We are a machine builder with our own foundry and machine shop, and we supply welding and palletizing lines.
Our customers ask for a floor-standing six-axis robot arm for heavy tools and loads; the drive cabinet for it already exists.

1. Volume: 400 a year.
2. Payload: 210 kg, with its centre up to 300 mm in front of the tool face.
3. Reach: 2,674 mm from the upright turning axis to the wrist centre. The arm turns 180° to each side, and the wrist rolls at least 300° each way.
4. Speed: at least 75°/s on the three main axes and 90°/s on the wrist axes.
5. Repeatability: ±0.2 mm.
6. Duty: two shifts a day in a weld shop, 0 to 40 °C, IP65.
7. Mass: at most 1,250 kg. The base, with its connectors, stays within 1,000 mm front to back and 850 mm across.
8. Floor plates in use have eight M20 anchors at (±210, ±300) and (±300, ±210) mm from the turning axis, and two 30 mm pins at (220, ±255), x forward.
9. Tools in use follow ISO 9409-1-160-6-M10, with a 60 mm pilot that reaches 15 mm in and a 10 mm dowel on the bolt circle, midway between two screws.
10. The cabinet has six 400 V servo drives, and ends in one size 24 B power plug and one size 16 B signal plug.
11. Safety: the arm holds its load when power fails. As ISO 10218-1 asks, mechanical stops on the first three axes take a runaway at full speed and load. What they damage must be cheap to replace on site.
12. Service: the cable harness is changed with the robot bolted down. Axis positions survive 12 months without power.
13. Build cost: 24,000 US dollars.
14. Shop limits: our precision boring head ends at 100 mm diameter, and we can't cut bevel gears.

## Design

**What 210 kg asks of the joints**

The load weighs 210 × 9.81 = 2,060 N. With the shoulder (J2) 80° forward, and the tool and the line from elbow to wrist level, its flange is 2.62 m from J2, which makes 5,400 N·m. My estimate for the arm's own weight adds about 5,650, so J2 sees about 11,050 N·m. The elbow (J3) sees about 4,720.

Links of 1,110 mm and 1,260 mm, the forearm 200 mm above the elbow, give the reach: 305 + 1,110 × sin 80° + √(1,260² + 200²) = 2,674 mm.

**Choices that shape the arm**

| Question | Taken | Rejected, and why |
|---|---|---|
| J2's weight | Nitrogen spring pulling on a crank | No balancer: 11,050 N·m on a 4,900 N·m reducer. Counterweight 0.6 m behind J2: 6,600 / (9.81 × 0.6) = 1,120 kg, nearly the whole mass limit. Steel coil, 25 to 39 kN over 171 mm: it stores 9.3 kJ, and at 1.55 J/cm³ that is 47 kg of wire, about three times the gas spring's mass |
| Wrist motors | Behind the elbow, driving three concentric shafts | At the wrist: 30 kg × 9.81 × 1.26 m = 370 N·m more on J3, which has 80 to spare |
| J1 motor | 170 mm off the axis, geared to a hollow reducer | On the axis: it fills the centre and pushes the harness outside |
| J1 stop | A finger that tips over | Fixed block: the dog alone, 46 mm wide at 276 mm radius, takes over 9° out of the turn |
| Crash absorber | Mild steel that yields | Polyurethane at 1.3 J/cm³: over 3 litres for J2 |
| Connector box | Rear | The same box on a side: 505 + 353 = 858 mm across, limit 850 |

**Balancer**

The crank is 170 mm long, and passes dead centre with the arm 2° behind upright. At 80° forward the spring pulls about 39 kN on a 168 mm lever: 6,600 N·m. Neither its rod nor the eye's roller bearing should take side load, so a closed cast box under the barrel ties the two trunnion brackets together, and the barrel floats 1.2 mm each way.

**Motors and reducers**

Motors run at up to 3,000 rpm. Rated torque is the motor's, times ratio, times 0.8, or the reducer's limit if that is lower; the wrist axes are rated slightly below that.

| Axis | Ratio | Speed | Asked | Rated |
|---|---|---|---|---|
| J1 | 42 × 110/26 = 178 | 100°/s | about 3,600 kg·m² to turn; the 7,800 N·m peak reaches full speed in 0.8 s | 3,100 N·m |
| J2 | 200 | 90°/s | about 4,800 N·m at the worst angle, after the balancer | 4,900 |
| J3 | 210 | 85°/s | 4,720 | 4,800 |
| J4 | 162 | 109°/s | 2,060 × 0.548 = 1,130 from the load | 1,337 |
| J5 | 167 | 105°/s | the same | 1,337 |
| J6 | 89 | 200°/s | load centre up to 349 mm off axis | 720 |

All six reducers are bought cycloidal units whose angular-contact bearings carry the joint. The J1 spur pair sits before its reducer, so its 0.2 mm of backlash shrinks: 0.2 / 137.5 / 42 × 2,674 = 0.09 mm at the wrist centre.

Every motor has a brake. At J2 that is 50 N·m × 200 = 10,000 N·m, nearly twice the 5,400 that the stretched arm can ask. Without the spring's gas it asks 11,050 + 620 = 11,670 and could sink; a heavier elbow adds 40 × 9.81 × 1.1 = 430.

**Cables through the middle, none through the wrist**

The harness enters at the rear, lies in a loop inside the base and rises through the J1 tube. Clamps 1.4 m apart share the 180° of twist: 129° a metre. It passes the shoulder, climbs inside the lower arm and ends at the four upper motors. No cable crosses J4, so the wrist rolls 360° each way. A 230 × 124 mm hand hole in the side of the base faces the first clamp.

A lithium cell feeds the encoders: 7.7 Ah / (6 × 0.1 mA) = 12,800 hours, over 17 months.

**Stopping a runaway arm**

J2 brings about 4.1 kJ. Its buffer is a steel cup, 38 mm outside and 32 inside: 330 mm² × 425 MPa × 29 mm of crush = 4.1 kJ. J3 has smaller cups. Each is held by one M8 screw.

At J1 the turret's dog tips a 38 mm thick finger from one side of its socket to the other. The finger then blocks the dog at 182° either way, and bends in a crash.

**Pieces and how they are made**

At 400 a year, patterns for sand casting pay and dies don't. Welded links would need many fitted seams in the fatigue path, at more labour than the cost aim bears.

| Pieces | Material | Process and what it asks |
|---|---|---|
| Base, forearm, wrist body, barrel | ductile iron | Sand cast from a split or sole-parted pattern over one core; 3 mm stock on machined faces |
| Turret, lower arm, elbow, tilting housing | ductile iron | Poured in stacks of cores, as no flat parting frees them |
| Spur gears | 16MnCr5 | Turned, hobbed, case-hardened, ground |
| Long shafts | 42CrMo4 | Drawn bar and tube, splines hobbed |
| Tool flange, cable tube | C45 | Turned |
| Buffers; finger | S235 | Turned; flame-cut |
| Covers and lids | S235, aluminium | Laser-cut, one bent; the wrist cover is milled |
| Bevel pairs | case-hardened steel | Bought as lapped sets |

The pilots that centre the main reducers are 380, 328 and 280 mm across, beyond the boring head, so they are ground. At J2 and J3 the motor's pilot is ground in the same holding, because the input gear sits on the motor's shaft and must run true in the reducer.

The pocket over the J2 screws cuts into the lower arm's 12 mm walled box. A 22 mm rim round the pocket closes the box and ties its walls to the hub.

**Assembly and service**

1. Base, with stop finger, cable tube and J1 reducer.
2. Turret with its motors and the J2 reducer.
3. Lower arm, then the balancer, whose spring is charged through the lid once its eye is pinned.
4. Elbow and forearm with the three shafts, then the J3 motor.
5. Wrist, shimmed on the bench. Its splines slide onto the shafts, and twelve screws from behind the forearm's bell hold it. It comes off the same way.
6. Wrist motors, harness, covers and grease.

**Check against the brief**

- Volume: the processes chosen suit 400 a year; the moulding and machining hours that they take are still to be summed.
- Payload: 210 kg at the flange **isn't shown yet at full stretch**: only about 2% is left there, at 20 °C and on estimated weights, so the larger reducers below must be in before release at full stretch. With its centre 300 mm further out it is met with the tool hanging down, which takes 2,060 × 0.248 = 510 N·m off both joints (J3 4,210 of 4,800, J2 4,290 of 4,900), but **missed at full stretch**: J3 would need 5,340 N·m of 4,800, and J2 about 5,400 of 4,900. Both need larger reducers in wider castings before release at full load, with J2's 33 N·m motor and a ratio of 240, which still gives 75°/s: 33 × 240 × 0.8 = 6,340 N·m. J2 also needs a spring a tenth stronger, which takes off about 450 at the worst angle, as nitrogen at 0 °C and perhaps 40 kg more at the elbow bring it to at most 5,400 + 0.07 × 6,600 + 40 × 9.81 × 1.1 = 6,290. The model still has the smaller reducers, the weaker spring and, at J3, the 28.6 N·m motor: the new reducers and spring have to be chosen, and the castings drawn round them. Until then such loads must be lighter or carried closer in.
- Reach 2,674 mm, turn ±180°, roll ±360°: met.
- Speed: met, 85°/s at the slowest main axis and 105°/s at the slowest wrist axis. With the larger reducers J2 and J3 still reach the 75°/s asked.
- Repeatability: to be tested.
- Duty: at 20 °C, holding torques stay within ratings, apart from the stretched cases above. At 0 °C it is **missed at full stretch**: the nitrogen pulls about 7% less, and J2 would need over 5,100 N·m of 4,900, until it has the larger reducer. Life is **not yet met** at three cast corners, which reach about their fatigue limit; the rest is to be tested.
- IP65: lip seals, O-rings and gaskets are in place; to be tested.
- Mass: met as drawn, 1,110 kg nominal; my sum of the pieces comes to about 1,150 kg, which leaves 100 kg. Whether the larger reducers, their wider castings and the added iron stay within that must be summed again once the reducers are chosen.
- Base: met, 883 × 734 mm with connectors.
- Floor plate, tool and cabinet interfaces: met, but the cabinet's supply for J2's stronger brake is still to be checked.
- Holding without power: met with the spring charged, **missed without its gas**: J2 needs a stronger brake before any release, sized for the heavier elbow too: over 12,100 / 200 = 60.5 N·m. The model still has the 50 N·m one: the brake has to be chosen, and the room that it takes in the motor worked out.
- Runaway stops: **not yet met at J2**, whose crash overloads the J3 reducer. The energy that J1's finger and J3's cups must take, and can take, is still to be worked out; all to be tested by crushing samples.
- Harness change: the hand hole and the split clamps allow it with the robot bolted down; to be tested on the first arm.
- 12 months without power: met, 17 months.
- Cost: not costed, so the 24,000 dollars aren't shown; bought parts, castings and shop hours must be priced and summed, with the larger reducers. Sand castings, two repeated motor sizes, bought reducers and plain steel stops serve it.
- Shop limits: met, as close fits over 100 mm are ground and the bevel gears bought.

Weak spots:

- With 210 kg at the flange and the gas spring at 20 °C, J2 and J3 have only about 2% to spare on the stretched arm, which an error in my estimated weights could use up.
- With all axes starting at once in the worst pose, I estimate that three cast corners reach about the iron's fatigue limit: at the elbow hub, the turret's stop post and the wrist's rib. A crack could drop the load, so they need more iron and larger fillets before any release, then strain gauges before full acceleration is released. The model doesn't have that iron yet: a stress calculation must first give each corner's thickness and radius.
- If power fails in mid-move, a J2 brake of over 12,200 / 200 = 61 N·m can load its reducer beyond the normal peak. The reducer's emergency limit must be shown to cover the brake that is chosen before any release.
- A J2 crash overloads the J3 reducer beyond its normal peak, so it must be inspected afterwards. It isn't cheap to replace, so the larger J3 reducer must be one whose emergency limit covers this shock before release at full load. Longer buffers won't do: after 29 mm of crush the gas spring's rod is already 197 mm out of 200.

design.py (build123d, millimetres) builds the pieces and their assembly, and ends with product, the parts list, where each made piece names the folder of its shop programs. Part 1 of 5:

FILE: design.py
"""Six-axis floor robot, 210 kg payload, 2674 mm reach: seven links of ductile iron, six servo motors on cycloidal reducers
a gas-spring balancer, and a wrist that three concentric shafts drive from behind the elbow.

Each link is built in its own frame: x forward, y to the robot's left, z up, with the lower arm upright and the forearm level.
A place (u, v) across an axis is (y, z) for X, (x, z) for Y and (x, y) for Z; a side such as "+Y" is where a tool or screw comes from.
"""
import functools
import itertools
import math
from collections import namedtuple

from build123d import *


Facing = namedtuple("Facing", "side at d level cored", defaults=(0,))  # a round face, which may run in to a cored hole
Spigot = namedtuple("Spigot", "side at d top level outer lead", defaults=(0.5,))  # with its lead-in, and the face that it stands on
Flat = namedtuple("Flat", "side box top floor")  # a milled oblong: u0, v0, u1, v1
Skim = namedtuple("Skim", "side box top floor")  # the face of a raised pad in a recess; the face mill stays inside the box
Bore = namedtuple("Bore", "side at d top floor cored lead fit", defaults=(0, False))  # lead: its chamfer; fit: bored to IT7, or ground if it is over 100
Lead = namedtuple("Lead", "side at d top")  # the lead-in of a bore that is cut from the other side
Ledge = namedtuple("Ledge", "side points top floor")  # a shallow seat inside an outline, round a cast room
Flank = namedtuple("Flank", "side points top floor")  # a narrow outline, whose long side is a seat at a slant
Groove = namedtuple("Groove", "side at d top floor bore")
Undercut = namedtuple("Undercut", "side at d top floor outer")  # a face behind a rim, cut from outside down to d
Holes = namedtuple("Holes", "side spots d top floor kind", defaults=("drill",))  # drill, flat, ream, tap, port (for a plug)
Slot = namedtuple("Slot", "side ends d top floor")  # ends: the middles of its two round ends
Screws = namedtuple("Screws", "side spots seat size length")  # seat: the level under their heads
Dowels = namedtuple("Dowels", "side spots joint d length")  # half in each piece
Spur = namedtuple("Spur", "module teeth start end")
Bevel = namedtuple("Bevel", "teeth mate face hub bore spline", defaults=(None,))  # hub, bore: steps (d, to) behind the apex; without a spline, it has two keyways
Key = namedtuple("Key", "width height length seat")  # DIN 6885 A; seat: its depth in the shaft
Bearing = namedtuple("Bearing", "bore outer width")
Circlip = namedtuple("Circlip", "bore groove width thickness inside")  # DIN 472; width: of the groove
Clamp = namedtuple("Clamp", "bore length pitch height")  # DIN 3015-1, in two halves; pitch: of its screws
Connector = namedtuple("Connector", "at flange cutout holes")
Shaft = namedtuple("Shaft", "d bore start steps key spline")  # d: as drawn; steps (d, to), the key (key, middle) and the spline lie along the forearm
Round = namedtuple("Round", "outside inside", defaults=((),))  # steps (d, to) along z, from 0; (d, to, lead) has a cone that leads a lip seal on
Motor = namedtuple("Motor", "square body corner length flange pilot circle screw shaft reach key cap plug kg")  # plug: 1 toward the shaft, -1 away
Buffer = namedtuple("Buffer", "d bore length")  # a cup, which is crushed along its axis
Stop = namedtuple("Stop", "buffer r y tips")  # two buffers back to back, each tangent at its tip to a circle round the joint; tips: their angles
Reducer = namedtuple("Reducer", "axis seat pilot flange nose core head out spigot bore race kg")  # pilot, flange, nose, head, spigot: (d, level)


def ring(d, count, start=0.0, at=(0, 0)):
    """Evenly spaced places on a circle."""
    return spots_at(d, [start + 360 * k / count for k in range(count)], at)


def spots_at(d, angles, at=(0, 0)):
    return [(at[0] + d / 2 * math.cos(math.radians(a)), at[1] + d / 2 * math.sin(math.radians(a))) for a in angles]


def beside(angle, r, across=0, at=(0, 0)):
    """The place that lies r out at an angle, and from there so far across, anticlockwise."""
    return spots_at(2 * across, [angle + 90], *spots_at(2 * r, [angle], at))[0]


def corners(u, v, at=(0, 0)):
    return [(at[0] + i * u, at[1] + j * v) for i, j in ((1, 1), (-1, 1), (-1, -1), (1, -1))]


def shifted(pattern, at):
    return pattern._replace(spots=[(u + at[0], v + at[1]) for u, v in pattern.spots])


# ---------------------------------------------------------------- Axes
SHOULDER = (305, 674)  # J2, forward of J1 and over the floor
ARM_LENGTH = 1110
ELBOW = (0, ARM_LENGTH)  # J3 on the lower arm
FOREARM_OFFSET = 200
FOREARM_AXIS = (0, FOREARM_OFFSET)
FOREARM_LENGTH = 1260
FLANGE_REACH = 248
J2_POSE, J3_POSE = -22, 4  # forward and down count positive
CENTRE = (0, 0)

# ---------------------------------------------------------------- Shop and standard sizes
STOCK = 3  # machining stock on castings
DRAFT = 1.5
PRINT = 1000  # a core's print runs out to the mould
MILL_R = 10  # corners of milled flats
LEAD = 1  # lead-in on bores
EDGE = 0.5  # chamfer on turned ends
PRESS = 0.012  # interference of a bearing's one tight ring, k5 or M6
FLOAT = 0.015  # play of its other ring, and of keyed hubs that slide on: g6 or G6
SHRINK = 0.03  # interference of the two wheels on the tubes and of the seal ring, which go on bare at 170 C
END_PLAY = 0.3  # of the three shafts' bearings between elbow and forearm
SLIP = 0.04  # play of sliding seats
PILOT_PLAY = 0.12  # play of the large spigots
REDUCER_PLAY, CLOSE_PLAY = 0.03, 0.02  # of the pilots that centre the input gears of J1, J2 and J3: the reducers', and the motors' and the cable tube's
DOWEL_TRAVEL = 1  # the dowel of each reducer's carrier enters a radial slot, with this much room each way: the spigot centres, and the dowel sets the angle
PITCH = {3: 0.5, 4: 0.7, 5: 0.8, 6: 1, 8: 1.25, 10: 1.5, 12: 1.75, 16: 2, 20: 2.5, 30: 2, 50: 1.5}  # the last two are fine
CLEARANCE = {3: 3.4, 4: 4.5, 5: 5.5, 6: 6.6, 8: 9, 10: 11, 12: 13.5, 16: 17.5}
HEAD = {3: (5.5, 2.5), 4: (7, 3), 5: (8.5, 4), 6: (10, 5), 8: (13, 6), 10: (16, 8), 12: (18, 10), 16: (24, 14)}  # ISO 4762: across, key
# Cap screws are of class 12.9; all but the earth screws go in with thread locker, and so does the gas spring's rod.
DRAIN = 9  # drain holes, which also take the fixture's screws
PLUG, PLUG_THREAD, PLUG_DEPTH, PLUG_SUNK = 10, 14, 2, 5  # DIN 906 M10x1 taper plugs, which seal in the full threads under their port's mouth
CORD, CORD_LEAD = 2, 2.8  # O-rings on faces, squeezed by a fifth; the chamfer that squeezes one at a spigot's root
GASKET_T, GASKET_WASHER = 2, Bearing(6.4, 12, 1.6)  # ISO 7089 M6 washers in the gaskets' holes stop the squeeze at a fifth
KEY_SMALL, KEY_LARGE, KEY_MOTOR = Key(6, 6, 20, 3.5), Key(8, 5, 32, 3), Key(10, 8, 50, 5)  # the large one is of the low form, for tubes
KEY_PLAY = 0.3  # over a key's back
B6004, B6010, B6204, B6804, B6904 = Bearing(20, 42, 12), Bearing(50, 80, 16), Bearing(20, 47, 14), Bearing(20, 32, 7), Bearing(20, 37, 9)  # all greased and sealed
B6811, B6813, B6814, B6816, B6911 = Bearing(55, 72, 9), Bearing(65, 85, 10), Bearing(70, 90, 10), Bearing(80, 100, 10), Bearing(55, 80, 13)
CROSS_CIRCLIP, NECK_CIRCLIP = Circlip(42, 44.5, 1.85, 1.75, 36), Circlip(80, 83.5, 2.65, 2.5, 69.5)
PINION_CIRCLIP, TILT_CIRCLIP, GROOVE_PLAY = Bearing(52, 62, 2), Bearing(62, 74, 2.5), 0.15  # DIN 471 55 and 65, from their grooves' floors
MASTER_PIN, MASTER_DEPTH = 6, 8  # J1 and J3 to J6 stand at zero when a gauge's two pins enter a reamed hole on each side of the joint

# ---------------------------------------------------------------- Motors and reducers
LARGE_MOTOR = Motor(216, 204, 266, 172, 18, 114.3, 235, 12, 35, 79, KEY_MOTOR, (72, 62), 1, 25)  # J1 and J3, 6 kW
SHOULDER_MOTOR = LARGE_MOTOR._replace(length=196, kg=29)  # J2, 7 kW
WRIST_MOTOR = Motor(114, 112, 150, 198, 12, 95, 130, 8, 22, 55, KEY_SMALL, (56, 74), -1, 10)  # 3.3 kW
REDUCER_CORD = 3  # the O-ring on a reducer's pilot, squeezed by a fifth
SHAFT_SCREW = {LARGE_MOTOR.shaft: (12, 45, 21), WRIST_MOTOR.shaft: (8, 25, 19)}  # by shaft: size, length, depth of its centre thread
END_PLATE, WHEEL_PLATE = {LARGE_MOTOR.shaft: Bearing(13.5, 44, 10), WRIST_MOTOR.shaft: Bearing(9, 28, 6)}, Bearing(13.5, 34, 8)  # hardened, and stiff enough for their screws' preload
MOTOR_PILOT_DEPTH = 6
RACE_SHOULDER = 3  # keeps a reducer's carrier in its main bearings
J1_MOTOR_AT, J1_MOTOR_FACE = (0, -170), 480
J1_SUPPORT = 331  # the underside of the bearing that carries the J1 pinion next to its teeth
J2_MOTOR_FACE, J3_MOTOR_FACE = -62, -3
J2_WALL, J3_WALL = -38, 12  # the reducer's side of the walls that carry these motors

J1_REDUCER = Reducer("Z", 215, (380, 170), (456, 245), (400, 270), 320, (360, 243), 278, (292, 283), 140, 14, 82)
J2_REDUCER = Reducer("Y", 60, (328, -15), (370, 78), (322, 90), 280, (280, 84), 96, (130, 101), 58, 16, 58)
J3_REDUCER = Reducer("Y", 45, (280, 30), (325, 63), (278, 126), 236, (236, 122), 132, (130, 137), 58, 14, 48)
CLOSE_REDUCERS = (J1_REDUCER, J2_REDUCER, J3_REDUCER)  # their pilots centre their input gears
J4_REDUCER = Reducer("X", 985, (186, 945), (226, 999), (190, 1022), 150, (166, 1008), 1034, (100, 1025), 77, 10, 13)
J5_REDUCER = Reducer("Y", 100, (180, 56), (224, 116), (184, 122), 156, (156, 120), 128, (60, 132), 26, 9, 11)
J6_REDUCER = Reducer("X", 178, (150, 152), (188, 224), (188, 224), 120, (144, 204), 226, (96, 229), 21, 10, 9)
REDUCER_RATIO = {"J1": 42, "J2": 200, "J3": 210, "J4": 77, "J5": 59, "J6": 57}

J1_CASE_SCREWS = Screws("+Z", ring(424, 16, 7.5), 245, 12, 55)
J2_CASE_SCREWS = Screws("+Y", ring(345, 24, 7.5), 78, 12, 40)
J3_CASE_SCREWS = Screws("+Y", ring(301, 16, 11.25), 63, 12, 40)
J4_CASE_SCREWS = Screws("-X", ring(208, 12, 15), 907, 8, 90)  # from behind the bell, so that the wrist comes off with its reducer
J5_CASE_SCREWS = Screws("+Y", ring(202, 12, 15), 107, 8, 20)
J6_CASE_SCREWS = Screws("+X", ring(168, 12, 15), 210, 8, 45)
TURRET_SCREWS = Screws("+Z", spots_at(330, (62, 75, 88, 101, 114, 127, 140, 184, 198, 212)), 338, 16, 80)
SHELF_WASHER = Bearing(17, 30, 9)  # DIN 6319 C and D
SHELF_SCREWS = Screws("+Z", spots_at(330, (320, 330.5)), 350, 16, 90)  # on spherical washers, as no mill reaches their seats under the shelf
SHOULDER_SCREWS = Screws("+Y", ring(176, 12, 15), 130, 16, 60)
ELBOW_SCREWS = Screws("+Y", ring(164, 12, 15), 159, 16, 50)
WRIST_SCREWS = Screws("-X", ring(122, 14, 180 / 14), 950 - FOREARM_LENGTH, 10, 100)  # from behind, through the J4 carrier
SIDE_PLATE_SCREWS = Screws("+Y", [p for a in (60, 180, 300) for p in spots_at(128, (a - 30, a - 15, a, a + 15, a + 30)) + spots_at(92, (a - 11, a + 11))], 148, 8, 35)
TOOL_FLANGE_SCREWS = Screws("+X", ring(126, 18, 10), 238, 8, 25)
SHOULDER_DOWELS = Dowels("+Y", [(0, -88)], J2_REDUCER.out, 12, 30)
ELBOW_DOWELS = Dowels("+Y", [(0, 82)], J3_REDUCER.out, 12, 30)
TURRET_DOWELS = Dowels("+Z", spots_at(330, (0,)), J1_REDUCER.out, 12, 30)

# ---------------------------------------------------------------- Hard stops
# J1, J2 and J3 meet one just beyond each end of their ranges. It is of hot-rolled mild steel, gives to take a crash at full speed and load, and is then replaced.
J1_STOPS, J2_STOPS, J3_STOPS = (-182, 182), (-61, 81), (-91, 83.5)
# J1: the turret's dog tips a finger from one side of its socket in the base to the other, which leaves J1 its whole turn, and then bends it over the socket's rim.
FINGER = [(25, -25, 22), (29, 72, 100), (14, 242, 6)]  # right half, about its pin: heel, belly, tip
FINGER_T, FINGER_Y, FINGER_AT, FINGER_LEAN = 38.1, 269, (0, 40), 15
FINGER_PIN, FINGER_HOLE = (25, 80), 25.5  # across, long; the finger's hole
FINGER_PIN_OVER, FINGER_SEAT_UNDER = 0.015, 0.02  # the pin is m6, and an undersize reamer makes its seat in the base a press fit
FINGER_PIN_THREAD = Holes("+Z", [CENTRE], 16, FINGER_PIN[1], FINGER_PIN[1] - 24, "tap")  # ISO 8735: for a puller
SOCKET_WIDTH, SOCKET_RIM, SOCKET_WALLS = 41, 120, (232, 312)  # the walls' outer faces
SOCKET_BLOCK, SOCKET_BAY = (56, 88), (52, 80)  # half the iron round it, at the sole and at the rim; the hollow behind it: half width, top
# J2: two buffers on a post of the turret meet two lugs of the lower arm. Crushed, the forward one still keeps the gas spring off the end of its stroke.
SHOULDER_STOP, STOP_POST = Stop(Buffer(38, 32, 52), 230, 108, (208, 247)), (120, 185)  # the post's foot: from, to
# J3: two buffers on a lug of the lower arm's hub meet two anvils of the elbow housing.
ELBOW_STOP = Stop(Buffer(26, 19, 34), 180, 104, (99, 134))
BUFFER_SCREW = Screws("+Z", [CENTRE], 8, 8, 20)  # through a buffer's floor
STOP_MARGIN, STOP_GAP = 2, 4  # of iron round a buffer; between castings that pass
FLANK_WIDTH, FLANK_R = 20, 7  # of the cut in front of a buffer's seat

# ---------------------------------------------------------------- Base
FOOT_R, FOOT_FRONT, FOOT_RIGHT, FOOT_LEFT, BASE_REAR = 392, 378, -353, 381, -465
SOLE, FOOT_TOP, PAD_TOP, DECK = 8, 28, 40, 150
FOOT_NOTCH = (350, 125)
PAD = [(203, 334, 14), (163, 290, 14), (150, 200), (200, 150), (290, 163, 14), (334, 203, 14), (277, 277, 120)]
CONE = [(241, J1_REDUCER.seat + STOCK), (243, 170, 60), (258, 110, 120), (286, 48, 60), (314, FOOT_TOP - 1), (315, SOLE)]  # r, z
CONE_ROOM = [(0, DECK - 14), (234, DECK - 14, 25), (246, 100), (272, 45), (274, SOLE), (270, -60), (0, -60)]
SIDE_BOX = (131, 170)  # half length, top
REAR_BOX = (-342, 260, 172)  # front, half width, top
REAR_NECK = (172, 166)  # half width, top
REAR_OPENING = (228, 42, 146)  # half width, sill, lintel
STOP_POCKET = [(-176, 120, 12), (176, 120, 12), (176, 292, 22), (70, 338, 150), (-70, 338, 150), (-176, 292, 22)]
ANCHOR_HOLES = corners(210, 300) + corners(300, 210)
JACK_HOLES = corners(244, 224) + corners(255, 255)
LOCATING_HOLES = [(220, 255), (220, -255)]
BASE_DRAINS = [(-394, -289), (-360, -289), (-335, 297), (-304, 297), (335, 75), (335, -75)]
SIDE_COVER_T, SIDE_RIM = 2.28, (SIDE_BOX[1] + 3, FOOT_RIGHT + 33)  # the cover is bent to its own thickness; the rim that it lies on: top, inner edge
SIDE_FACE = FOOT_RIGHT + SIDE_COVER_T
SIDE_COVER_SCREWS = Screws("+Z", [(x, -337) for x in (-100, -50, 0, 50, 100)], SIDE_RIM[0] + SIDE_COVER_T, 6, 12)
GUARD_THREADS = [(x, y) for x in (-389, -415) for y in (173, -173)] + [(-408, y) for y in (-75, -50, 50, 75)]
GUARD_BOSSES = [(x, y) for x in (-376, -447) for y in (210, -210)] + [(-447, 0)]
STOP_FLOOR, STOP_THREADS, STOP_BLOCK_THREADS = 96, [(k * x, y) for k in (1, -1) for x, y in ((128, 249), (134, 275))], [(40, 370), (-25, 370)]
TUBE_SCREWS = Screws("+Z", ring(130, 6), DECK + 10, 6, 20)
J1_DRAIN = Holes("+X", [(0, 160)], PLUG, 246, 183, "port")  # to pass under the reducer's pilot
PLATE_T, REAR_T = 4.76, 9.53  # the rear plates are thick enough for blind threads
PLATE_SCREWS = Screws("-X", [(y, z) for y in (240, 120, 0) for z in (29, 159)], BASE_REAR - GASKET_WASHER.width - REAR_T, 6, 20)
BATTERY_SCREWS = Screws("-X", [(y, z) for y in (-120, -240) for z in (29, 159)], PLATE_SCREWS.seat - GASKET_WASHER.width - REAR_T, 6, 30)  # through both plates
REAR_SCREWS = PLATE_SCREWS._replace(spots=PLATE_SCREWS.spots + BATTERY_SCREWS.spots)
POWER_CONNECTOR = Connector((146, 94), (140, 43, 4), (112, 35), (65, 16))  # size 24 B bulkhead housing
SIGNAL_CONNECTOR = Connector((4, 94), (113, 43, 4), (86, 35), (51.5, 16))  # size 16 B
CONNECTORS = (POWER_CONNECTOR, SIGNAL_CONNECTOR)
BOARD_AT, BOARD_SIZE, BOARD_HOLES, BOARD_T, STANDOFF = (-168, 94), (110, 80), (50, 35), 1.6, 10
HEADER_AT, HOLDER_AT, HOLDER_HOLES = (-42, 0), (30, 0), (3.8, 31.8)  # on the board; the C cell holder's two holes: across, apart

# ---------------------------------------------------------------- Harness
LARGE_CABLE, SMALL_CABLE, ENCODER_CABLE, EARTH_CABLE = 15, 12, 6, 5
# Where each motor's power cable and encoder cable lie, from J1 to J6: in the entry frame, in the trunk, and from J3 on in the riser that climbs the arm
POWER_LANE, ENCODER_LANE = 10.5, -31.5  # the middles of the two groups in the entry frame
ENTRY_LANES = [((POWER_LANE + u, v), (ENCODER_LANE + du, v + dv)) for (u, du, dv) in ((21, 4.5, -4.5), (0, -4.5, -4.5), (-21, -4.5, 4.5)) for v in (-10.5, 10.5)]
LANES = [((-11, 8), (-6.5, 17.5)), ((-9.5, -7.5), (-5, -17.5)), ((3.5, 13), (14, 11)), ((3.5, -13), (12.5, -13)), ((2.5, -1), (11, 5)), ((14.5, -3.5), (17, 5.5))]
RISER_LANES = [((-9.5, 0), (-8.5, -11)), ((1, 11), (10, 9.5)), ((11, 0), (10, -9.5)), ((1, -11), (-8.5, 11))]
EARTH_LANES = ((-27, 15), (-18.5, -0.5), (1, 0))  # the lower arm's earth wire in all three
ENTRY_AT, ENTRY_FACE, ENTRY_WALL, ENTRY_WINDOW = (-88, 88), -294, 16, (86, 44)  # in the wall that shuts the rear box; the motors' plugs pass the window
ENTRY_FRAME, ENTRY_T = (120, 58, 4), 15
ENTRY_PAD = (-149, 57, 26, 119)  # on that wall, machined for the frame's gasket and the earth lug
ENTRY_SCREWS = Screws("-X", corners(52, 22, ENTRY_AT), ENTRY_FACE - 0.8 * GASKET_T - ENTRY_T, 5, 25)
LUG_T, LUG_WASHER = 1.7, Bearing(6.4, 11, 0.7)  # each earth lug lies on bare, machined iron, under a toothed washer
LUG_STACK = LUG_T + LUG_WASHER.width
BASE_EARTH, ARM_EARTH = Screws("-X", [(10, 106)], ENTRY_FACE - LUG_STACK, 6, 12), Screws("+Y", [(22, 619)], 186 + LUG_STACK, 6, 12)
TRUNK_CLAMP, RISER_CLAMP, CLAMP_WIDTH, CLAMP_SPACER = Clamp(43, 86, 66, 66), Clamp(35, 71, 52, 58), 30, 19.05


def clamp_screws(clamp, side, at, pad, heading):
    """The two screws of a clamp on a pad; the bundle crosses the pad at that heading."""
    stack, length = (CLAMP_SPACER + clamp.height, 100) if clamp is TRUNK_CLAMP else (clamp.height, 70)
    return Screws(side, spots_at(clamp.pitch, (heading + 90, heading - 90), at), pad + (stack if side[0] == "+" else -stack), 6, length)


# Each clamp's pad: side, middle, level, heading. The trunk twists with J1 over the 1.4 m between the first two; the first faces the side box's hand hole.
BASE_PAD, J1_PAD = ("-Y", (0, 78), -165, 0), ("+Y", (0, 410), -52, 90)
TURRET_PAD, ARM_PAD, ELBOW_PAD = ("+Z", (84, 216), 354, 60), ("+Y", (22, 651), 186, 90), ("+Z", (-124, 20), 146, 90)

# ---------------------------------------------------------------- Turret
TABLE_BOTTOM, TABLE_TOP = 302, TURRET_SCREWS.seat
TABLE = [(330, -142, 12), (330, 120, 12), (200, 296, 60), (-296, 296, 30), (-322, 0, 500), (-262, -190, 200), (-150, -284, 20), (243, -284, 8), (243, -215, 30)]
GEAR_ROOM_TOP = 319
TUBE_SEAL, TUBE_SEAL_TOP = Bearing(78, 100, 10), TABLE_TOP  # pressed in from below, against a lip
DRUM_D, DRUM_RIGHT = 390, -55
HOOD_D, HOOD_WALL, HOOD_RIM, HOOD_FOOT = 306, 16, -98, -146
SHOULDER_FOOT = (330, TABLE_TOP - 6)  # where the sloping front meets the table
OVAL = (-36, 408, 108, 62)  # the front window: y, z, width, height
WINDOW_FRAME = (114, 278, -250, 521)  # x from, x to, face, top
WINDOW = [(146, 497, 12), (245, 497, 12), (245, 400, 8), (232, 400), (232, 372, 10), (200, 372, 10), (200, 432, 8), (146, 432, 8)]
SHELF = [(128, -250), (278, -250), (278, -205, 25), (310, -140, 60), (384, -112), (384, -50), (154, -50), (154, -128, 12), (128, -134, 6)]
FRAME_PADS, FRAME_PAD_FACE = [(119, 372, 172, 428), (234, 372, 266, 432)], -258  # they take the brackets of the user's cables
FRAME_THREADS, FRAME_PAD_THREADS = [(125, 451), (125, 502), (146, 507)], [(128, 386), (128, 416), (147, 419), (159, 386), (244, 386), (255, 420)]
PEDESTAL_PAD = ((0, 372), (96, 50), -252)  # middle, size, face
PEDESTAL_PORT = (-24, 380)
SIDE_LUGS = (122, 340, 54)  # x, y, size
DOG_AT, DOG_BOTTOM, DOG_BRACE = (0, -276), 226, -233
J2_MASTER, J2_PIN = (206, -92), 20  # J2 stands at zero when this pin passes through the lugs of turret and arm
FRONT_LUG = (SHOULDER[0] + J2_MASTER[0], SHOULDER[1] + J2_MASTER[1])
TRUNNION = (-296, 652)
BALANCER_Y = 158
BRACKET_GAP, BRACKET_OUT, BRACKET_BOSS = 95, 139, 128  # inner and outer faces from the balancer's plane
INNER_BRACKET = [(-302, 330), (-302, 500, 150), (-350, 640), (-300, 712), (-140, 760, 300), (140, 772), (150, 600), (30, 712, 90), (-95, 722, 70), (-165, 600, 150), (-192, 330)]
OUTER_BRACKET = [(-294, 330), (-296, 500, 150), (-350, 640), (-245, 686), (-15, 330)]
# A closed box under the barrel ties the outer bracket to the inner one, so that the trunnions stay square to the spring's pull
TIE_BOX, TIE_BOX_TOP, TIE_BOX_WALL = [(-286, 50), (-204, 50), (-106, 266), (-286, 266)], 450, 16
TIE_BOX_HOLES, TIE_BOX_HOLE_D = [(y, TABLE_TOP + 23) for y in (BALANCER_Y - 48, BALANCER_Y + 48)], 44  # in its rear wall, for the core's prints
PIN_SEAT, PIN_RECESS, PIN_FLANGE = 50, 96, (84, 8)
PIN_SCREW_RING = ring(68, 4, 45)
TABLE_DRAINS = [(-225, -130), (-280, -30), (-70, 225), (30, 270), (215, 215), (175, -270), (-150, -230)]
TIE_HOLES = [(35, 768), (292, 424)]  # for cable ties
J2_PLUGS = spots_at(244, (0, 90, 180), SHOULDER)

# ---------------------------------------------------------------- Lower arm
ARM_WALL = 12
ARM_ROWS = [  # z, rear, front, inner face, outer face, where the inner bevel starts (x) and ends (y)
    (-36, -60, 168, 104, 246, 130, 122), (120, -92, 168, 104, 262, 130, 122), (205, -98, 168, 105, 288, 116, 126),
    (290, -96, 168, 110, 318, 84, 168), (360, -89, 168, 120, 322, 76, 184), (495, -78, 168, 145, 321, 96, 184),
    (635, -69, 168, 163, 316, 122, 182), (740, -67, 168, 164, 310, 134, 178), (840, -76, 167, 153, 302, 136, 170),
    (1010, -132, 164, 119, 270, 120, 146), (1066, -148, 160, 108, 216, 116, 136), (1120, -150, 150, 104, 180, 110, 128),
    (1176, -138, 140, 104, 158, 100, 122)]
ARM_ROOM = (16, 1030)
SHOULDER_HUB_D, ELBOW_HUB_D, ELBOW_HUB = 356, 326, (82, 162)
SHOULDER_POCKET_D, ELBOW_POCKET_D = 238, 226
POCKET_RIM, POCKET_FILLET = 22, 16  # a rim round the shoulder's pocket shuts the arm's box, and ties its walls to the hub
RIM_WINDOW = ((20, 196), 110, 72, 30)  # middle, width, height, corners; it passes the harness with its plugs
RIM_RAMP, RIM_RAMP_SPAN = [(120, -20), (200, -20), (140, -50, 60), (130, -110), (120, -110)], (70, 142)  # y, z; along x: the rim runs out on the hub in front
FORK_WEB, FORK_WEB_SPAN = [(120, 136), (195, 136), (195, 50), (186, 50), (182, 104, 12), (135, 48, 60), (130, 10), (120, 10)], (-82, -140)  # and behind, between the crank's cheeks
RIM_DRAIN = (148, ARM_ROOM[0] + 6)  # out of the corner between the rim and the front wall
CRANK = (-170, 0)
CRANK_SLOT, CRANK_OUT, CRANK_BOSS = 26, 220, 102  # half the fork's gap, its outer face
CRANK_INNER_BOSS = 70  # it passes inside the J2 buffers
STOP_SPAN, STOP_FACE = (86, 146), (202, 254)  # the J2 lugs: along y; the radii of their faces
BACK_LUG, BACK_LUG_WIDTH = SHOULDER_STOP.tips[0] + J2_STOPS[0], 36  # the angle of its face
STOP_LUG = [(4, -151), (-100, -136), (*beside(SHOULDER_STOP.tips[1], STOP_FACE[0]), 20), (*beside(SHOULDER_STOP.tips[1], STOP_FACE[1]), 4), (-38, -237, 7)]  # about J2, as it stands at its buffer
BROW = (205, 243, 86, 48, 122)  # radii, face, angles
ARM_PADS, ARM_PADS_SIZE, ARM_PADS_FACE = [(-26, 805), (32, 805)], (34, 78), 143
HATCH_AT, HATCH_SIZE, HATCH_FACE = (22, 651), (115, 165), 323
HATCH_SCREWS = Screws("+Y", corners(42, 67, HATCH_AT), HATCH_FACE + PLATE_T, 6, 12)
ARM_DRAINS, ARM_PLUGS = spots_at(324, (215, 300)), spots_at(80, (0, 180), ELBOW)

# ---------------------------------------------------------------- Elbow and forearm
RING_D, RING_RIGHT = 330, -25
GEARBOX_D, GEARBOX_REAR, GEARBOX_FRONT, GEAR_ROOM_D = 256, 115, 232, 172
NECK_WEB = [(-20, 160), (96, 176, 70), (GEARBOX_REAR - 2, 236), (GEARBOX_REAR + 12, 236), (GEARBOX_REAR + 12, 110), (110, 110), (60, 146)]  # x, z
NECK_WEB_Y = (RING_RIGHT + 3, J3_REDUCER.seat - 3)
J4_MOTOR_AT, J5_MOTOR_AT = spots_at(230, (57, 123), FOREARM_AXIS)
J6_MOTOR_AT, = spots_at(196, (194,), FOREARM_AXIS)
J6_MOTOR_FACE = 92
GEARBOX_TOP, CREST_TOP, CREST_BOSS = 364, 370, (180, 0)  # the crest and its boss carry the user's equipment
WRIST_MOTORS = [(J4_MOTOR_AT, GEARBOX_REAR), (J5_MOTOR_AT, GEARBOX_REAR), (J6_MOTOR_AT, J6_MOTOR_FACE)]
J3_PLUGS = spots_at(250, (0, 180, 270))
ANVILS = [tip + stop for tip, stop in zip(ELBOW_STOP.tips, J3_STOPS)]  # the angles of their faces
ANVIL = [(119, 0, 3), (119, 38, 12), (78, 62, 30), (34, 54, 30), (-10, -14, 10), (-10, -84, 10), (44, -84, 20), (68, -50, 30), (72, 0, 16)]  # along y, and behind its face
FOREARM_SCREWS = Screws("-X", spots_at(210, (20, 90, 240, 315, 345)) + spots_at(204, (157,)), 128, 12, 120)  # from behind
FOREARM_DOWELS = Dowels("+X", spots_at(210, (270,)), GEARBOX_FRONT, 10, 24)
FOREARM_SPIGOT = (178, 226)
FOREARM_PADS, FOREARM_PADS_SIZE, FOREARM_PADS_FACE = [(470, 30), (470, -30)], (70, 24), 80
FOREARM_SKIN = [(119, GEARBOX_FRONT - STOCK + 1), (121, 262, 7), (96, 266, 10), (77, 290, 40), (77, 850, 30), (93, 872, 20), (94, J4_CASE_SCREWS.seat - STOCK - 1, 2),
                (113, J4_CASE_SCREWS.seat - STOCK + 1), (120, 925, 50), (120, J4_REDUCER.seat + STOCK / 2)]  # r, x
ROOT_BEARING, ROOT_WALL, BELL_WALL = 250, (242, 276), (916, 932)  # the tube between the two walls is dry
FOREARM_ROOM = [(69, ROOT_WALL[1] + 2, 6), (69, 860, 30), (80, 884, 20), (80, BELL_WALL[0] - 2, 6)]
ROOT_SEAL, BELL_SEAL = Bearing(68, 85, 10), Bearing(53, 68, 10)
ROOT_SEAL_AT = ROOT_BEARING + B6814.width + 2
CORE_HOLES = ring(114, 4, 45)  # through both walls, for the fixture's screws; plugged afterwards
BELL_CAP = Round([(240, 28), (226, 32), (208, 45)], [(J4_REDUCER.flange[0] + PILOT_PLAY, 23), (192, 39), (170, 45)])
CAP_SCREW = (5, 6, 7)  # two set screws on the J4 reducer's rim: size, length, from the cap's edge

# ---------------------------------------------------------------- Gears and shafts, in the elbow's x
J1_WHEEL, J1_PINION = Spur(2.5, 110, 4, 24), Spur(2.5, 26, 162, 186)
J1_WHEEL_BOTTOM = 286
J1_WHEEL_BLANK = Round([(150, 4), (280, 24)], [(138, 3), (88, 14), (B6816.outer - PRESS, 24)])
J1_WHEEL_SCREWS = Screws("+Z", ring(120, 8), J1_WHEEL_BOTTOM + J1_WHEEL.end, 6, 30)
J1_INPUT = (138, 86, 180, J1_WHEEL_BOTTOM + 3)  # outside, bore, from, to
TUBE_PILOT, TUBE_BORE, GUARD_SEAT = 100, 63.5, (68, 20)
CABLE_TUBE = Round([(TUBE_PILOT - CLOSE_PLAY, 8), (150, 18), (83, 158), (B6816.bore - FLOAT, 170), (TUBE_SEAL.bore, 206, 2)], [GUARD_SEAT, (TUBE_BORE, 206 - GUARD_SEAT[1]), (GUARD_SEAT[0], 206)])
# A guard in each end keeps the cables off the steel. The upper one stands on its collar; the lower one's collar is shut in between the tube and the floor of the base's bore.
TUBE_GUARD, GUARD_BELL = Round([(GUARD_SEAT[0] + 0.1, 18), (TUBE_PILOT - 1, 21.5), (88, 30)], [(58, 30)]), 12
J4_WHEEL, J4_PINION = Spur(2, 78, 0, 20), Spur(2, 37, 75, 97)
J5_WHEEL, J5_PINION = Spur(2, 72, 0, 18), Spur(2, 43, 49, 69)
J6_WHEEL, J6_PINION = Spur(2, 56, 6, 24), Spur(2, 42, 46, 66)
PINION_GAP = 7  # from the motor's face to its shaft's shoulder
J4_WHEEL_AT, J5_WHEEL_AT, J6_WHEEL_AT, WHEEL_BEARING = 198, 172, 140, 182
WHEEL_SEAL, HUB_SEAL, HUB_SEAL_AT = Bearing(35, 47, 7), Bearing(50, 65, 8), 209  # between the three wheels, whose keyways are filled with sealant
# Each shaft is fast in its wheel at the elbow, and slides in a spline at the wrist: it can grow, and the wrist draws off it by hand.
# The wrist is on its pilot for the last 40 of its way; the splines enter one by one, 33, 28 and 21 from home, and turn freely until the motors go on.
INNER_SPLINE, MIDDLE_SPLINE, OUTER_SPLINE = Spur(1, 17, 1070, 1092), Spur(1, 35, 1021, 1047), Spur(1, 50, 949, 971)
SPLINE_NECK, SPLINE_NOSE, SPLINE_PLAY, SPLINE_POINT = 12, 2.3, 0.06, 6  # the hob's run-out; the depth of the neck and of the end's cone; round the teeth; the length of a hub's pointed teeth
INNER_SHAFT = Shaft(20.637, 0, 128, [(20 + PRESS, WHEEL_BEARING), (20 - FLOAT, 200), (19.7, INNER_SPLINE.start - SPLINE_NECK)], (KEY_SMALL, 156), INNER_SPLINE)
MIDDLE_SHAFT = Shaft(38.1, 25.4, 198, [(38 + SHRINK, 240), (38.1, MIDDLE_SPLINE.start - SPLINE_NECK)], (KEY_LARGE, 218), MIDDLE_SPLINE)
OUTER_SHAFT = Shaft(53.975, 41.275, 242, [(53 + SHRINK, 286), (53.3, 910), (BELL_SEAL.bore - FLOAT, OUTER_SPLINE.start - SPLINE_NECK, 2)], (KEY_LARGE, 262), OUTER_SPLINE)
INNER_D, MIDDLE_D, OUTER_D = (round(shaft.steps[0][0]) for shaft in (INNER_SHAFT, MIDDLE_SHAFT, OUTER_SHAFT))
INNER_HUB, MIDDLE_HUB, OUTER_HUB = (spline.module * (spline.teeth - 1) for spline in (INNER_SPLINE, MIDDLE_SPLINE, OUTER_SPLINE))  # the bores in which the hubs' teeth are cut
J4_INPUT = (76.8, OUTER_HUB, 936, 1004)
NOSE = 25  # of a gear, where it bears on a bearing's inner ring
# Each bevel gear is drawn against a DIN 988 shim, which is chosen to set its mesh. The pairs are cut and lapped by a gear maker, to these sizes.
BEVEL_MODULE = 2.5
MITRE_SHIM, WHEEL_SHIM, PINION_SHIM = Bearing(20, 28, 0.5), Bearing(25, 35, 0.5), Bearing(50, 62, 1)
MITRE = Bevel(22, 22, 12, [(32, 42), (NOSE, 44)], [(0, 21), (INNER_D, 44)])
MITRE_SEAT, MITRE_KEY = MITRE.hub[-1][1] + MITRE_SHIM.width, 33  # behind the apex
TOE_BEARING, NECK_BEARING, TAIL_BEARING, PINION_BEARING = -MITRE_SEAT - B6904.width, -116, -146, -227  # where they start, in the wrist's x
PINION_NUT = Bearing(B6010.bore, 68, 14)  # M50 x 1.5
J5_BEVEL_PINION = Bevel(26, 44, 16, [(59, -NECK_BEARING - B6811.width), (B6811.bore + PRESS, -NECK_BEARING), (54.5, -PINION_BEARING - B6010.width - PINION_SHIM.width),
                                     (B6010.bore + PRESS, -PINION_BEARING - 1), (PINION_NUT.bore, 243)],
                        [(0, 43), (B6904.outer - PRESS, -TOE_BEARING), (29, -TAIL_BEARING - B6804.width - 0.1), (B6804.outer - PRESS, 148), (MIDDLE_HUB, 243)],
                        MIDDLE_SPLINE._replace(start=-243, end=-208))
J5_BEVEL_WHEEL = Bevel(44, 26, 16, [(46, 52)], [(0, 26.5), (72, 31), (22, 52)], Spur(1, 23, -52, -31))
MITRE_START, MITRE_SOCKET, MITRE_MOUTH = -192, 30, 4.5  # the short shaft in the pinion; the depth of its socket for the inner shaft, and of the cone that catches it
MITRE_SHAFT = Round([(d, x - MITRE_START) for d, x in ((30, TAIL_BEARING - 2), (24, TAIL_BEARING), (INNER_D - FLOAT, -MITRE.bore[0][1] - 1))])
MITRE_SPACER = Round(*([(d, TOE_BEARING - TAIL_BEARING - B6804.width)] for d in (24, INNER_D + 0.2)))  # the gear's screw clamps both inner rings through it
SUN_GEAR, PLANET_GEAR = Spur(2, 48, 0, 18), Spur(2, 56, 0, 18)
SECOND_CROSS = (SUN_GEAR.module * (SUN_GEAR.teeth + PLANET_GEAR.teeth) / 2, 0)
TRANSFER_AT, TRANSFER_RECESS, PULLER_HOLES = -110, 7, ring(64, 2, 90)  # along y
CROSS_START, CROSS_BEARINGS, CROSS_KEYS = TRANSFER_AT + TRANSFER_RECESS + 1, (-80, -MITRE_SEAT - B6004.width), (-91, -MITRE_KEY)
CROSS_SHAFT = Round([(d, y - CROSS_START) for d, y in ((INNER_D - FLOAT, CROSS_BEARINGS[0]), (B6004.bore + PRESS, CROSS_BEARINGS[0] + B6004.width), (26, CROSS_BEARINGS[1]),
                                                       (B6004.bore + PRESS, -MITRE_SEAT), (INNER_D - FLOAT, -MITRE.bore[0][1] - 1))])
# A screw and an end plate clamp each gear of the wrist on its shaft, over two keys or a spline; z counts from the gear's face
GEAR_SCREW, WHEEL_SCREW = Screws("+Z", [CENTRE], END_PLATE[WRIST_MOTOR.shaft].width, 8, 20), Screws("+Z", [CENTRE], WHEEL_PLATE.width, 12, 30)
KEY_PAIR = (0, 180)

# ---------------------------------------------------------------- Wrist, about J5
WRIST_FLANGE = (180, J4_REDUCER.out - FOREARM_LENGTH)
FLANGE_FRONT, WRIST_PORT, NECK_PAD, NECK_PAD_FACE = -204, (-66, 0), (-95, 0), -56
NECK = [(60, -195, 10), (55, -184, 20), (47, -110, 200), (46, -20)]  # r, x
WRIST_BARREL = [(38, -62), (50, -56, 8), (50, 12, 6), (68, 19, 8), (68, 42, 6), (111, 54, 14), (111, J5_REDUCER.seat + STOCK / 2)]  # r, y
TRUNNION_END, TILT_BEARING, TILT_SEAL = -91, -84, Bearing(70, 80, 7)

TILT_FLOAT, TILT_LIP = 0.5, (74, 2.5)  # of the bearing's inner ring, to the seal ring and to its circlip; the lip that stops the seal: bore, thickness
TILT_SHOULDER, TILT_CORED = TILT_BEARING + B6813.width, TILT_LIP[0] - 2 * STOCK
SEAL_RING = Round([(TILT_SEAL.bore, 12, 1)], [(66, 12)])  # the hard track of that seal
SEAL_RING_SEAT = TILT_SHOULDER + TILT_FLOAT + SEAL_RING.outside[0][1]
CASE_OUTLINE = [(-66, 30, 30), (-30, 70, 40), (12, 80, 60), (104, 80, 60), (148, 64, 40), (174, 28, 30)]  # upper half: x, z
CASE_INNER, CASE_FLOOR, CASE_FACE, COVER_FACE, COVER_EDGE = -66, -89, -114, -128, 3
COVER_STEP, COVER_PANEL = (58, 1.5), (96, -30, 140, 30)  # its sunk edges: from z, depth; the recess for its label
COVER_GASKET_T, COVER_RIM = 1, 3  # the cover seats on the rim, and squeezes the gasket inside it by a fifth
COVER_GASKET_WINDOW = [(-52, 48.1, 51), (164, 64.8, 59)]  # upper half
COVER_SCREWS = Screws("-Y", [(x, k * z) for x, z in ((-55, 21), (-29, 56), (14, 69), (56, 70), (98, 70), (141, 55), (165, 24)) for k in (1, -1)], COVER_FACE + 7, 5, 20)
TILT_BRIDGE = [(58, 0), (84, 46, 20), (122, 58, 20), (146, 78)]  # upper half: x, z
TILT_DRUM_D, TILT_COLLAR = 190, (184, 156)  # the collar: its square and its face
DRESS_THREADS = spots_at(208, [a + 90 * k for k in range(4) for a in (36, 54)])  # for the user's cable clamps
TONGUE = (118, 152, 32)  # radii, half angle
TONGUE_SCREWS = Screws("+Y", spots_at(272, (-27, -18, -9, 9, 18, 27)), 148, 10, 35)
WRIST_DOWELS = Dowels("+X", spots_at(122, (0,)), WRIST_FLANGE[1], 8, 20)
FLANGE_DOWELS = Dowels("+X", spots_at(110, (0,)), J6_REDUCER.out, 8, 20)
SIDE_PLATE_DOWELS, TONGUE_DOWELS = (Dowels("+Y", spots_at(d, (0,)), J5_REDUCER.out, 8, 20) for d in (128, 272))
SIDE_PLATE_D, SIDE_PLATE_FACE = 222, 159
TOOL_FLANGE = Round([(180, 22)], [(J6_REDUCER.spigot[0], 4), (40, 6), (60, 16), (78, 22)])
TOOL_THREADS, TOOL_DOWEL = ring(160, 6, 90), spots_at(160, (60,))

# ---------------------------------------------------------------- Balancer, about its trunnions, x toward the crank
BARREL = (150, 295, -154, 296)  # width, height, rear, front
BARREL_WALL, BARREL_END, BARREL_BOSS, BARREL_NOSE = 8, 16, 93, 308
BARREL_BAND = (172, 208)
BARREL_LID_T = 19.05  # it is bedded in flange sealant, and takes the spring's pull
BARREL_PORTS, NOSE_PORT, PORT_FACE = [(-110, 100), (-110, -100)], (238, 0), 81
BARREL_FLANGE = (154, 307, 40)  # width, height, corners
BARREL_FLANGE_T = 26  # the lid's threads end blind in it
BARREL_SCREWS = Screws("-X", corners(56, 133), BARREL[2] - BARREL_LID_T, 10, 35)
# One nitrogen spring pulls in line with the crank pin: its base is screwed to the lid, and its neck, with the rod's guide and wiper, lies in the barrel's nose.
# It is charged and gauged at a coupling through the lid once its eye is pinned, and let down there to free it.
GAS_NECK, GAS_ROD, GAS_STROKE, GAS_RESERVE = 50, 36, 200, 3  # the reserve is left when the crank passes dead centre
GAS_BODY = Round([(100, 428), (GAS_NECK - SLIP, BARREL_NOSE - BARREL[2])])
GAS_PISTON, GAS_GUIDE, GAS_COUPLING = (63, 20), 58, (14, 28)  # across, long
GAS_FORCE = (25, 43)  # kN, right in and right out
SPRING_SCREWS = Screws("-X", ring(70, 4, 45), BARREL_SCREWS.seat, 12, 40)
ROD_THREAD, ROD_END_THREAD, ROD_FLATS = 30, 35, (30, 14)  # M30 x 2; how far the rod goes in; across, long
ROD_END_REACH, EYE_D, SHANK_D = 95, 100, 46  # the reach: from the crank pin to the shank's end
EYE_BEARING, EYE_T, EYE_RING = Bearing(40, 68, 38), 28, Bearing(65, 72, 2)  # SL04 5008-PP; the eye lies between its two snap rings
CRANK_SHOULDER = BALANCER_Y - EYE_BEARING.width / 2
TRUNNION_BUSH = Bearing(40, 44, 20)
TRUNNION_PIN = Round([(TRUNNION_BUSH.bore - SLIP, 19), (PIN_SEAT - SLIP, 45.8), (PIN_FLANGE[0], 53.8)])  # the barrel floats 1.2 each way between their shoulders, and follows the eye
CRANK_PIN = Round([(EYE_BEARING.bore - FLOAT, 77), (PIN_SEAT - SLIP, 120), (PIN_FLANGE[0], 128)])
NIPPLE = (PLUG, 5.5, 11)  # DIN 71412 A M10 x 1: thread, its length, hexagon


# ================================================================ Features
def sign(side):
    return 1 if side[0] == "+" else -1


def point(axis, at, level):
    u, v = at
    return {"X": (level, u, v), "Y": (u, level, v), "Z": (u, v, level)}[axis]


def way(side):
    return point(side[1], CENTRE, sign(side))


def plane(axis, level):
    return {"X": Plane.YZ.offset(level), "Y": Plane.XZ.offset(-level), "Z": Plane.XY.offset(level)}[axis]


def frame(side, at=CENTRE, level=0, turn=0):
    """A place whose z points to that side, turned about it."""
    return Plane(point(side[1], at, level), point(side[1], (1, 0), 0), way(side)).location * Rot(0, 0, turn)


def contour(points):
    """A closed wire through corners (u, v), or (u, v, radius) where it is rounded."""
    places, bends = [Vector(p[:2]) for p in points], []
    for k, here in enumerate(places):
        back, on = ((there - here).normalized() for there in (places[k - 1], places[(k + 1) % len(places)]))
        r, half = points[k][2] if len(points[k]) == 3 else 0, math.radians(back.get_angle(on)) / 2
        bends.append([here + back * r / math.tan(half), here + (back + on).normalized() * r * (1 / math.sin(half) - 1), here + on * r / math.tan(half)] if r else [here])
    edges = []
    for bend, following in zip(bends, bends[1:] + bends[:1]):
        edges += [Edge.make_three_point_arc(*bend)] if len(bend) == 3 else []
        edges += [Edge.make_line(bend[-1], following[0])] if (bend[-1] - following[0]).length > 1e-6 else []
    return Wire(edges)


def outline(points):
    turning = sum(a[0] * b[1] - a[1] * b[0] for a, b in zip(points, points[1:] + points[:1]))
    return Face(contour(points if turning > 0 else points[::-1]))


def disc(at, d):
    return Face(Wire.make_circle(d / 2, Plane((*at, 0))))


def oblong(u0, v0, u1, v1, r=0):
    return [(u, v, r) if r else (u, v) for u, v in ((u0, v0), (u1, v0), (u1, v1), (u0, v1))]


def centred(at, width, height, r=0):
    return oblong(at[0] - width / 2, at[1] - height / 2, at[0] + width / 2, at[1] + height / 2, r)


def stadium(width, height):
    return centred(CENTRE, width, height, width / 2)


def slot_outline(ends, d):
    """Of a slot along u or v."""
    us, vs = zip(*ends)
    return oblong(min(us) - d / 2, min(vs) - d / 2, max(us) + d / 2, max(vs) + d / 2, d / 2)


def both_halves(upper):
    return upper + [(p[0], -p[1], *p[2:]) for p in upper[::-1] if p[1]]


def both_sides(right):
    return right + [(-p[0], *p[1:]) for p in right[::-1] if p[0]]


def set_in(points, by):
    """A convex outline with round corners, set in all round."""
    places, inner = [Vector(p[:2]) for p in points], []
    for k, here in enumerate(places):
        back, on = ((there - here).normalized() for there in (places[k - 1], places[(k + 1) % len(places)]))
        corner = here + (back + on).normalized() * by / math.sin(math.radians(back.get_angle(on)) / 2)
        inner.append((corner.X, corner.Y, points[k][2] - by))
    return inner


def sector(inner, outer, start, end, r):
    """A curved strip between two radii and two angles, with round corners."""
    a, b = (spots_at(2 * radius, (start, (start + end) / 2, end)) for radius in (inner, outer))
    face = Face(Wire([Edge.make_three_point_arc(*b), Edge.make_line(b[2], a[2]), Edge.make_three_point_arc(*a[::-1]), Edge.make_line(a[0], b[0])]))
    return face.fillet_2d(r, face.vertices())


def tangent(start, centre, radius, side):
    """Where a line from start touches a circle."""
    du, dv = start[0] - centre[0], start[1] - centre[1]
    return spots_at(2 * radius, [math.degrees(math.atan2(dv, du) + side * math.acos(radius / math.hypot(du, dv)))], centre)[0]


def slab(axis, start, end, shape, mode=Mode.ADD, edge=0, draft=0):
    """Extrudes an outline from start to end, with draft, and rounds the edges of its end."""
    with BuildPart(mode=Mode.PRIVATE) as block:
        with BuildSketch(plane(axis, start)):
            add(outline(shape) if isinstance(shape, list) else shape)
        toward = Vector(point(axis, CENTRE, 1 if end > start else -1))
        face = block.pending_faces[0]
        extrude(face if face.normal_at().dot(toward) > 0 else -face, amount=abs(end - start), taper=draft)
        if edge:
            fillet(block.faces().sort_by(Axis((0, 0, 0), toward))[-1].edges(), edge)
    add(block.part, mode=mode)


def turned(axis, at, profile, mode=Mode.ADD):
    """Revolves a profile of (r, level) or (r, level, radius) about an axis."""
    radial, along = Vector(point(axis, (-1, 0) if axis == "Y" else (0, -1), 0)), Vector(point(axis, CENTRE, 1))
    section = Plane(point(axis, at, 0), radial, radial.cross(along)) * outline(profile)
    revolve(section, Axis(point(axis, at, 0), along), mode=mode)


def draft_end(pull, level, out, reach):
    """Leans an end face across x back from the parting, to both sides; out: the way that it looks."""
    back = level - out * reach * math.tan(math.radians(DRAFT))
    slab("Y" if pull == "Z" else "Z", -4 * reach, 4 * reach, both_halves([(level + out * 10, reach), (back, reach), (level, 0)]), Mode.SUBTRACT)


def blend(radius):
    """Rounds the seam that the last feature has made."""
    fillet(edges(Select.NEW), radius)


def solid(profile):
    """Closes a profile to its axis."""
    return [(0, profile[0][1]), *profile, (0, profile[-1][1])]


def boss(axis, at, d, start, end, mode=Mode.ADD, edge=0):
    """A round boss or hole from start to end, with its end's edge rounded."""
    turned(axis, at, solid([(d / 2, start), (d / 2, end, edge) if edge else (d / 2, end)]), mode)


def cutters(cut):
    """What a machined feature takes away."""
    axis, out = cut.side[1], sign(cut.side)

    def cylinder(at, d, top, floor):
        return Solid.make_cylinder(d / 2, abs(top - floor), Plane(point(axis, at, floor), z_dir=way(cut.side)))

    def cone(at, d, top, depth):
        return Solid.make_cone(d / 2, d / 2 + depth + 0.5, depth + 0.5, Plane(point(axis, at, top - out * depth), z_dir=way(cut.side)))

    if isinstance(cut, Facing):
        return [cylinder(cut.at, cut.d, cut.level + out * (STOCK + 1), cut.level)]
    if isinstance(cut, Spigot):
        r, height = cut.d / 2, abs(cut.top - cut.level)
        section = Plane.XZ * outline([(r, 0), (cut.outer / 2, 0), (cut.outer / 2, height), (r - cut.lead, height)] + [(r, height - cut.lead)] * bool(cut.lead))
        return [frame(cut.side, cut.at, cut.level) * Solid.revolve(section, 360, Axis.Z)]
    if isinstance(cut, (Flat, Skim)):
        return [Solid.extrude(plane(axis, cut.floor) * outline(oblong(*cut.box, MILL_R)), point(axis, CENTRE, cut.top - cut.floor))]
    if isinstance(cut, Lead):
        return [cone(cut.at, cut.d, cut.top, LEAD)]
    if isinstance(cut, (Ledge, Flank)):
        return [Solid.extrude(plane(axis, cut.floor) * outline(cut.points), point(axis, CENTRE, cut.top - cut.floor))]
    if isinstance(cut, Slot):
        return [Solid.extrude(plane(axis, cut.floor) * outline(slot_outline(cut.ends, cut.d)), point(axis, CENTRE, cut.top - cut.floor))]
    if isinstance(cut, Holes) and cut.kind == "port":
        return [cylinder(at, cut.d, cut.top + 3 * out, cut.top - out * PLUG_THREAD).fuse(cylinder(at, cut.d - 1, cut.top, cut.floor)) for at in cut.spots]
    if isinstance(cut, Holes):
        return [cylinder(at, cut.d, cut.top + out * (cut.kind == "ream"), cut.floor) for at in cut.spots]
    if isinstance(cut, Undercut):
        return [cylinder(cut.at, cut.outer, cut.top, cut.floor).cut(cylinder(cut.at, cut.d, cut.top, cut.floor))]
    hole = cylinder(cut.at, cut.d, cut.top, cut.floor)
    return [hole.fuse(cone(cut.at, cut.d, cut.top, cut.lead)) if isinstance(cut, Bore) and cut.lead else hole]


def machine(cuts):
    for cut in cuts:
        add(cutters(cut), mode=Mode.SUBTRACT, clean=False)


def machined(casting, cuts, slanted=()):
    """slanted: holes, each with the place that it is drilled from."""
    with BuildPart() as piece:
        add(casting)
        machine(cuts)
        for place, holes in slanted:
            with Locations(place):
                machine([holes])
    return piece.part.clean()


def threads(screws, mouth):
    """The tapped holes for a set of screws."""
    return Holes(screws.side, screws.spots, screws.size, mouth, screws.seat - sign(screws.side) * (screws.length + 2 * PITCH[screws.size]), "tap")


def passes(screws, floor):
    """Their clearance holes."""
    return Holes(screws.side, screws.spots, CLEARANCE[screws.size], screws.seat, floor)


def counterbores(screws, top):
    return Holes(screws.side, screws.spots, HEAD[screws.size][0] + 2, top, screws.seat, "flat")


def dowel_holes(dowels, side):
    return Holes(side, dowels.spots, dowels.d, dowels.joint, dowels.joint - sign(side) * (dowels.length / 2 + 1), "ream")


def dowel_slot(dowels, side):
    hole, spot = dowel_holes(dowels, side), Vector(*dowels.spots)
    return Slot(side, [tuple(spot + spot.normalized() * k * DOWEL_TRAVEL)[:2] for k in (-1, 1)], hole.d, hole.top, hole.floor)


def master_hole(side, at, rim):
    return Holes(side, [at], MASTER_PIN, rim, rim - sign(side) * MASTER_DEPTH, "ream")


def clamp_pad(clamp, pad, root):
    side, at, level, heading = pad
    slab(side[1], root, level, Pos(at) * Rot(0, 0, heading) * outline(centred(CENTRE, CLAMP_WIDTH + 6, clamp.length + 6, 8)), edge=2)


def clamp_threads(clamp, pad):
    return threads(clamp_screws(clamp, *pad), pad[2])


def motor_screws(motor, side, at, face):
    return Screws(side, ring(motor.circle, 4, 45, at), face + sign(side) * motor.flange, motor.screw, {12: 35, 8: 25}[motor.screw])


def motor_seat(motor, side, at, face, depth):
    """A motor's pad, its pilot bore and its four threads."""
    out, half = sign(side), motor.square / 2 + 1
    return [Flat(side, (at[0] - half, at[1] - half, at[0] + half, at[1] + half), face + out * (STOCK + 1), face),
            Bore(side, at, motor.pilot, face, face - out * depth, motor.pilot - 2 * STOCK, LEAD, motor is LARGE_MOTOR), threads(motor_screws(motor, side, at, face), face)]


def axial_motor_seat(at, face, wall):
    """The same for J2 and J3. The pilot is milled and ground from the reducer's side, in one holding with the reducer's, so that the input gear runs true."""
    pilot = LARGE_MOTOR.pilot
    return [Bore("+Y", at, pilot, wall, face - STOCK - 1, pilot - 2 * STOCK, 0, True), Facing("-Y", at, LARGE_MOTOR.corner + 4, face, pilot - 2 * STOCK), Lead("-Y", at, pilot, face),
            threads(motor_screws(LARGE_MOTOR, "-Y", at, face), face)]


def reducer_seat(reducer, at, d, screws):
    """The face, the pilot bore and the threads that take a reducer's case."""
    side, (pilot, end) = "+" + reducer.axis, reducer.pilot
    return [Facing(side, at, d, reducer.seat, pilot - 2 * STOCK), Bore(side, at, pilot, reducer.seat, end - 2, pilot - 2 * STOCK, LEAD, reducer in CLOSE_REDUCERS),
            threads(shifted(screws, at), reducer.seat)]


def thread_bosses(motor, at, start, end):
    """They stand in a grease room, and keep a motor's threads blind."""
    for spot in ring(motor.circle, 4, 45, at):
        boss("Y", spot, 2.5 * motor.screw, start, end, Mode.SUBTRACT, edge=3)


def stop_reach(stop):
    """The iron that backs a stop's buffers: its inner and outer radius, and its two ends along y."""
    half = stop.buffer.d / 2 + STOP_MARGIN
    return stop.r - half, stop.r + half, stop.y - half, stop.y + half


def seat_spot(stop, k, r, proud, at):
    """A place in front of the k-th buffer's seat."""
    return beside(stop.tips[k], r, (1, -1)[k] * (stop.buffer.length - proud), at)


def buffer_places(stop, at):
    """The middles of the two seats, with z along the buffers."""
    seats, tips = ([Vector(point("Y", seat_spot(stop, k, stop.r, proud, at), stop.y)) for k in (0, 1)] for proud in (0, stop.buffer.length))
    return [Plane(seat, (0, 1, 0), tip - seat).location for seat, tip in zip(seats, tips)]


def buffer_seats(stop, at, side, top):
    half, floor = stop.buffer.d / 2 + FLANK_R, stop.y - sign(side) * (stop.buffer.d / 2 + STOP_MARGIN)
    return [Flank(side, [(*seat_spot(stop, k, r, proud, at), FLANK_R) for r, proud in oblong(stop.r - half, 0, stop.r + half, FLANK_WIDTH)], top, floor) for k in (0, 1)]


def buffer_threads(stop, at):
    return [(place, threads(BUFFER_SCREW, 0)) for place in buffer_places(stop, at)]


def lug_face(screws):
    return screws.seat - sign(screws.side) * LUG_STACK


def plug_pockets(spots, face):
    """The grease plugs lie sunk in a motor's face."""
    for at in spots:
        boss("Y", at, 2 * PLUG, face - STOCK - 1, face + PLUG_SUNK, Mode.SUBTRACT, edge=2)


def stepped(steps, inward, edge=EDGE):
    """The profile (r, z) of turned steps, with a chamfer on each outside corner; a step's lead lies at its end, or at its start if it is negative."""
    profile, start = [], 0
    for k, (d, end, lead) in enumerate((*step, 0)[:3] for step in steps):
        r = d / 2
        opens = k == 0 or (d - steps[k - 1][0]) * inward > 4 * edge
        closes = k == len(steps) - 1 or (d - steps[k + 1][0]) * inward > 4 * edge
        profile += [(r + lead, start), (r, start - 2 * lead)] if lead < 0 else [(r - inward * edge, start), (r, start + edge)] if opens else [(r, start)]
        profile += [(r, end - 2 * lead), (r - lead, end)] if lead > 0 else [(r, end - edge), (r - inward * edge, end)] if closes else [(r, end)]
        start = end
    return profile


def turn(blank):
    """Revolves a stepped blank about z."""
    outside = stepped(blank.outside, 1)
    turned("Z", CENTRE, outside + stepped(blank.inside, -1)[::-1] if blank.inside else solid(outside))


def turned_piece(blank, cuts=()):
    with BuildPart() as piece:
        turn(blank)
        machine(cuts)
    return piece.part


def keyway_reach(bore, key):
    return bore / 2 - key.seat + key.height + KEY_PLAY


def keyway(bore, key, start, end, pair=False):
    """A hub's keyway toward +x, and another opposite it for a pair of keys."""
    reach = keyway_reach(bore, key)
    slab("Z", start, end, oblong(-reach * pair, -key.width / 2, reach, key.width / 2), Mode.SUBTRACT)


def keyed(d, key, level, turn=0):
    """Where a key lies on a shaft along z."""
    return Rot(0, 0, turn) * Plane((d / 2 - key.seat, 0, level), (0, 0, 1), (1, 0, 0)).location
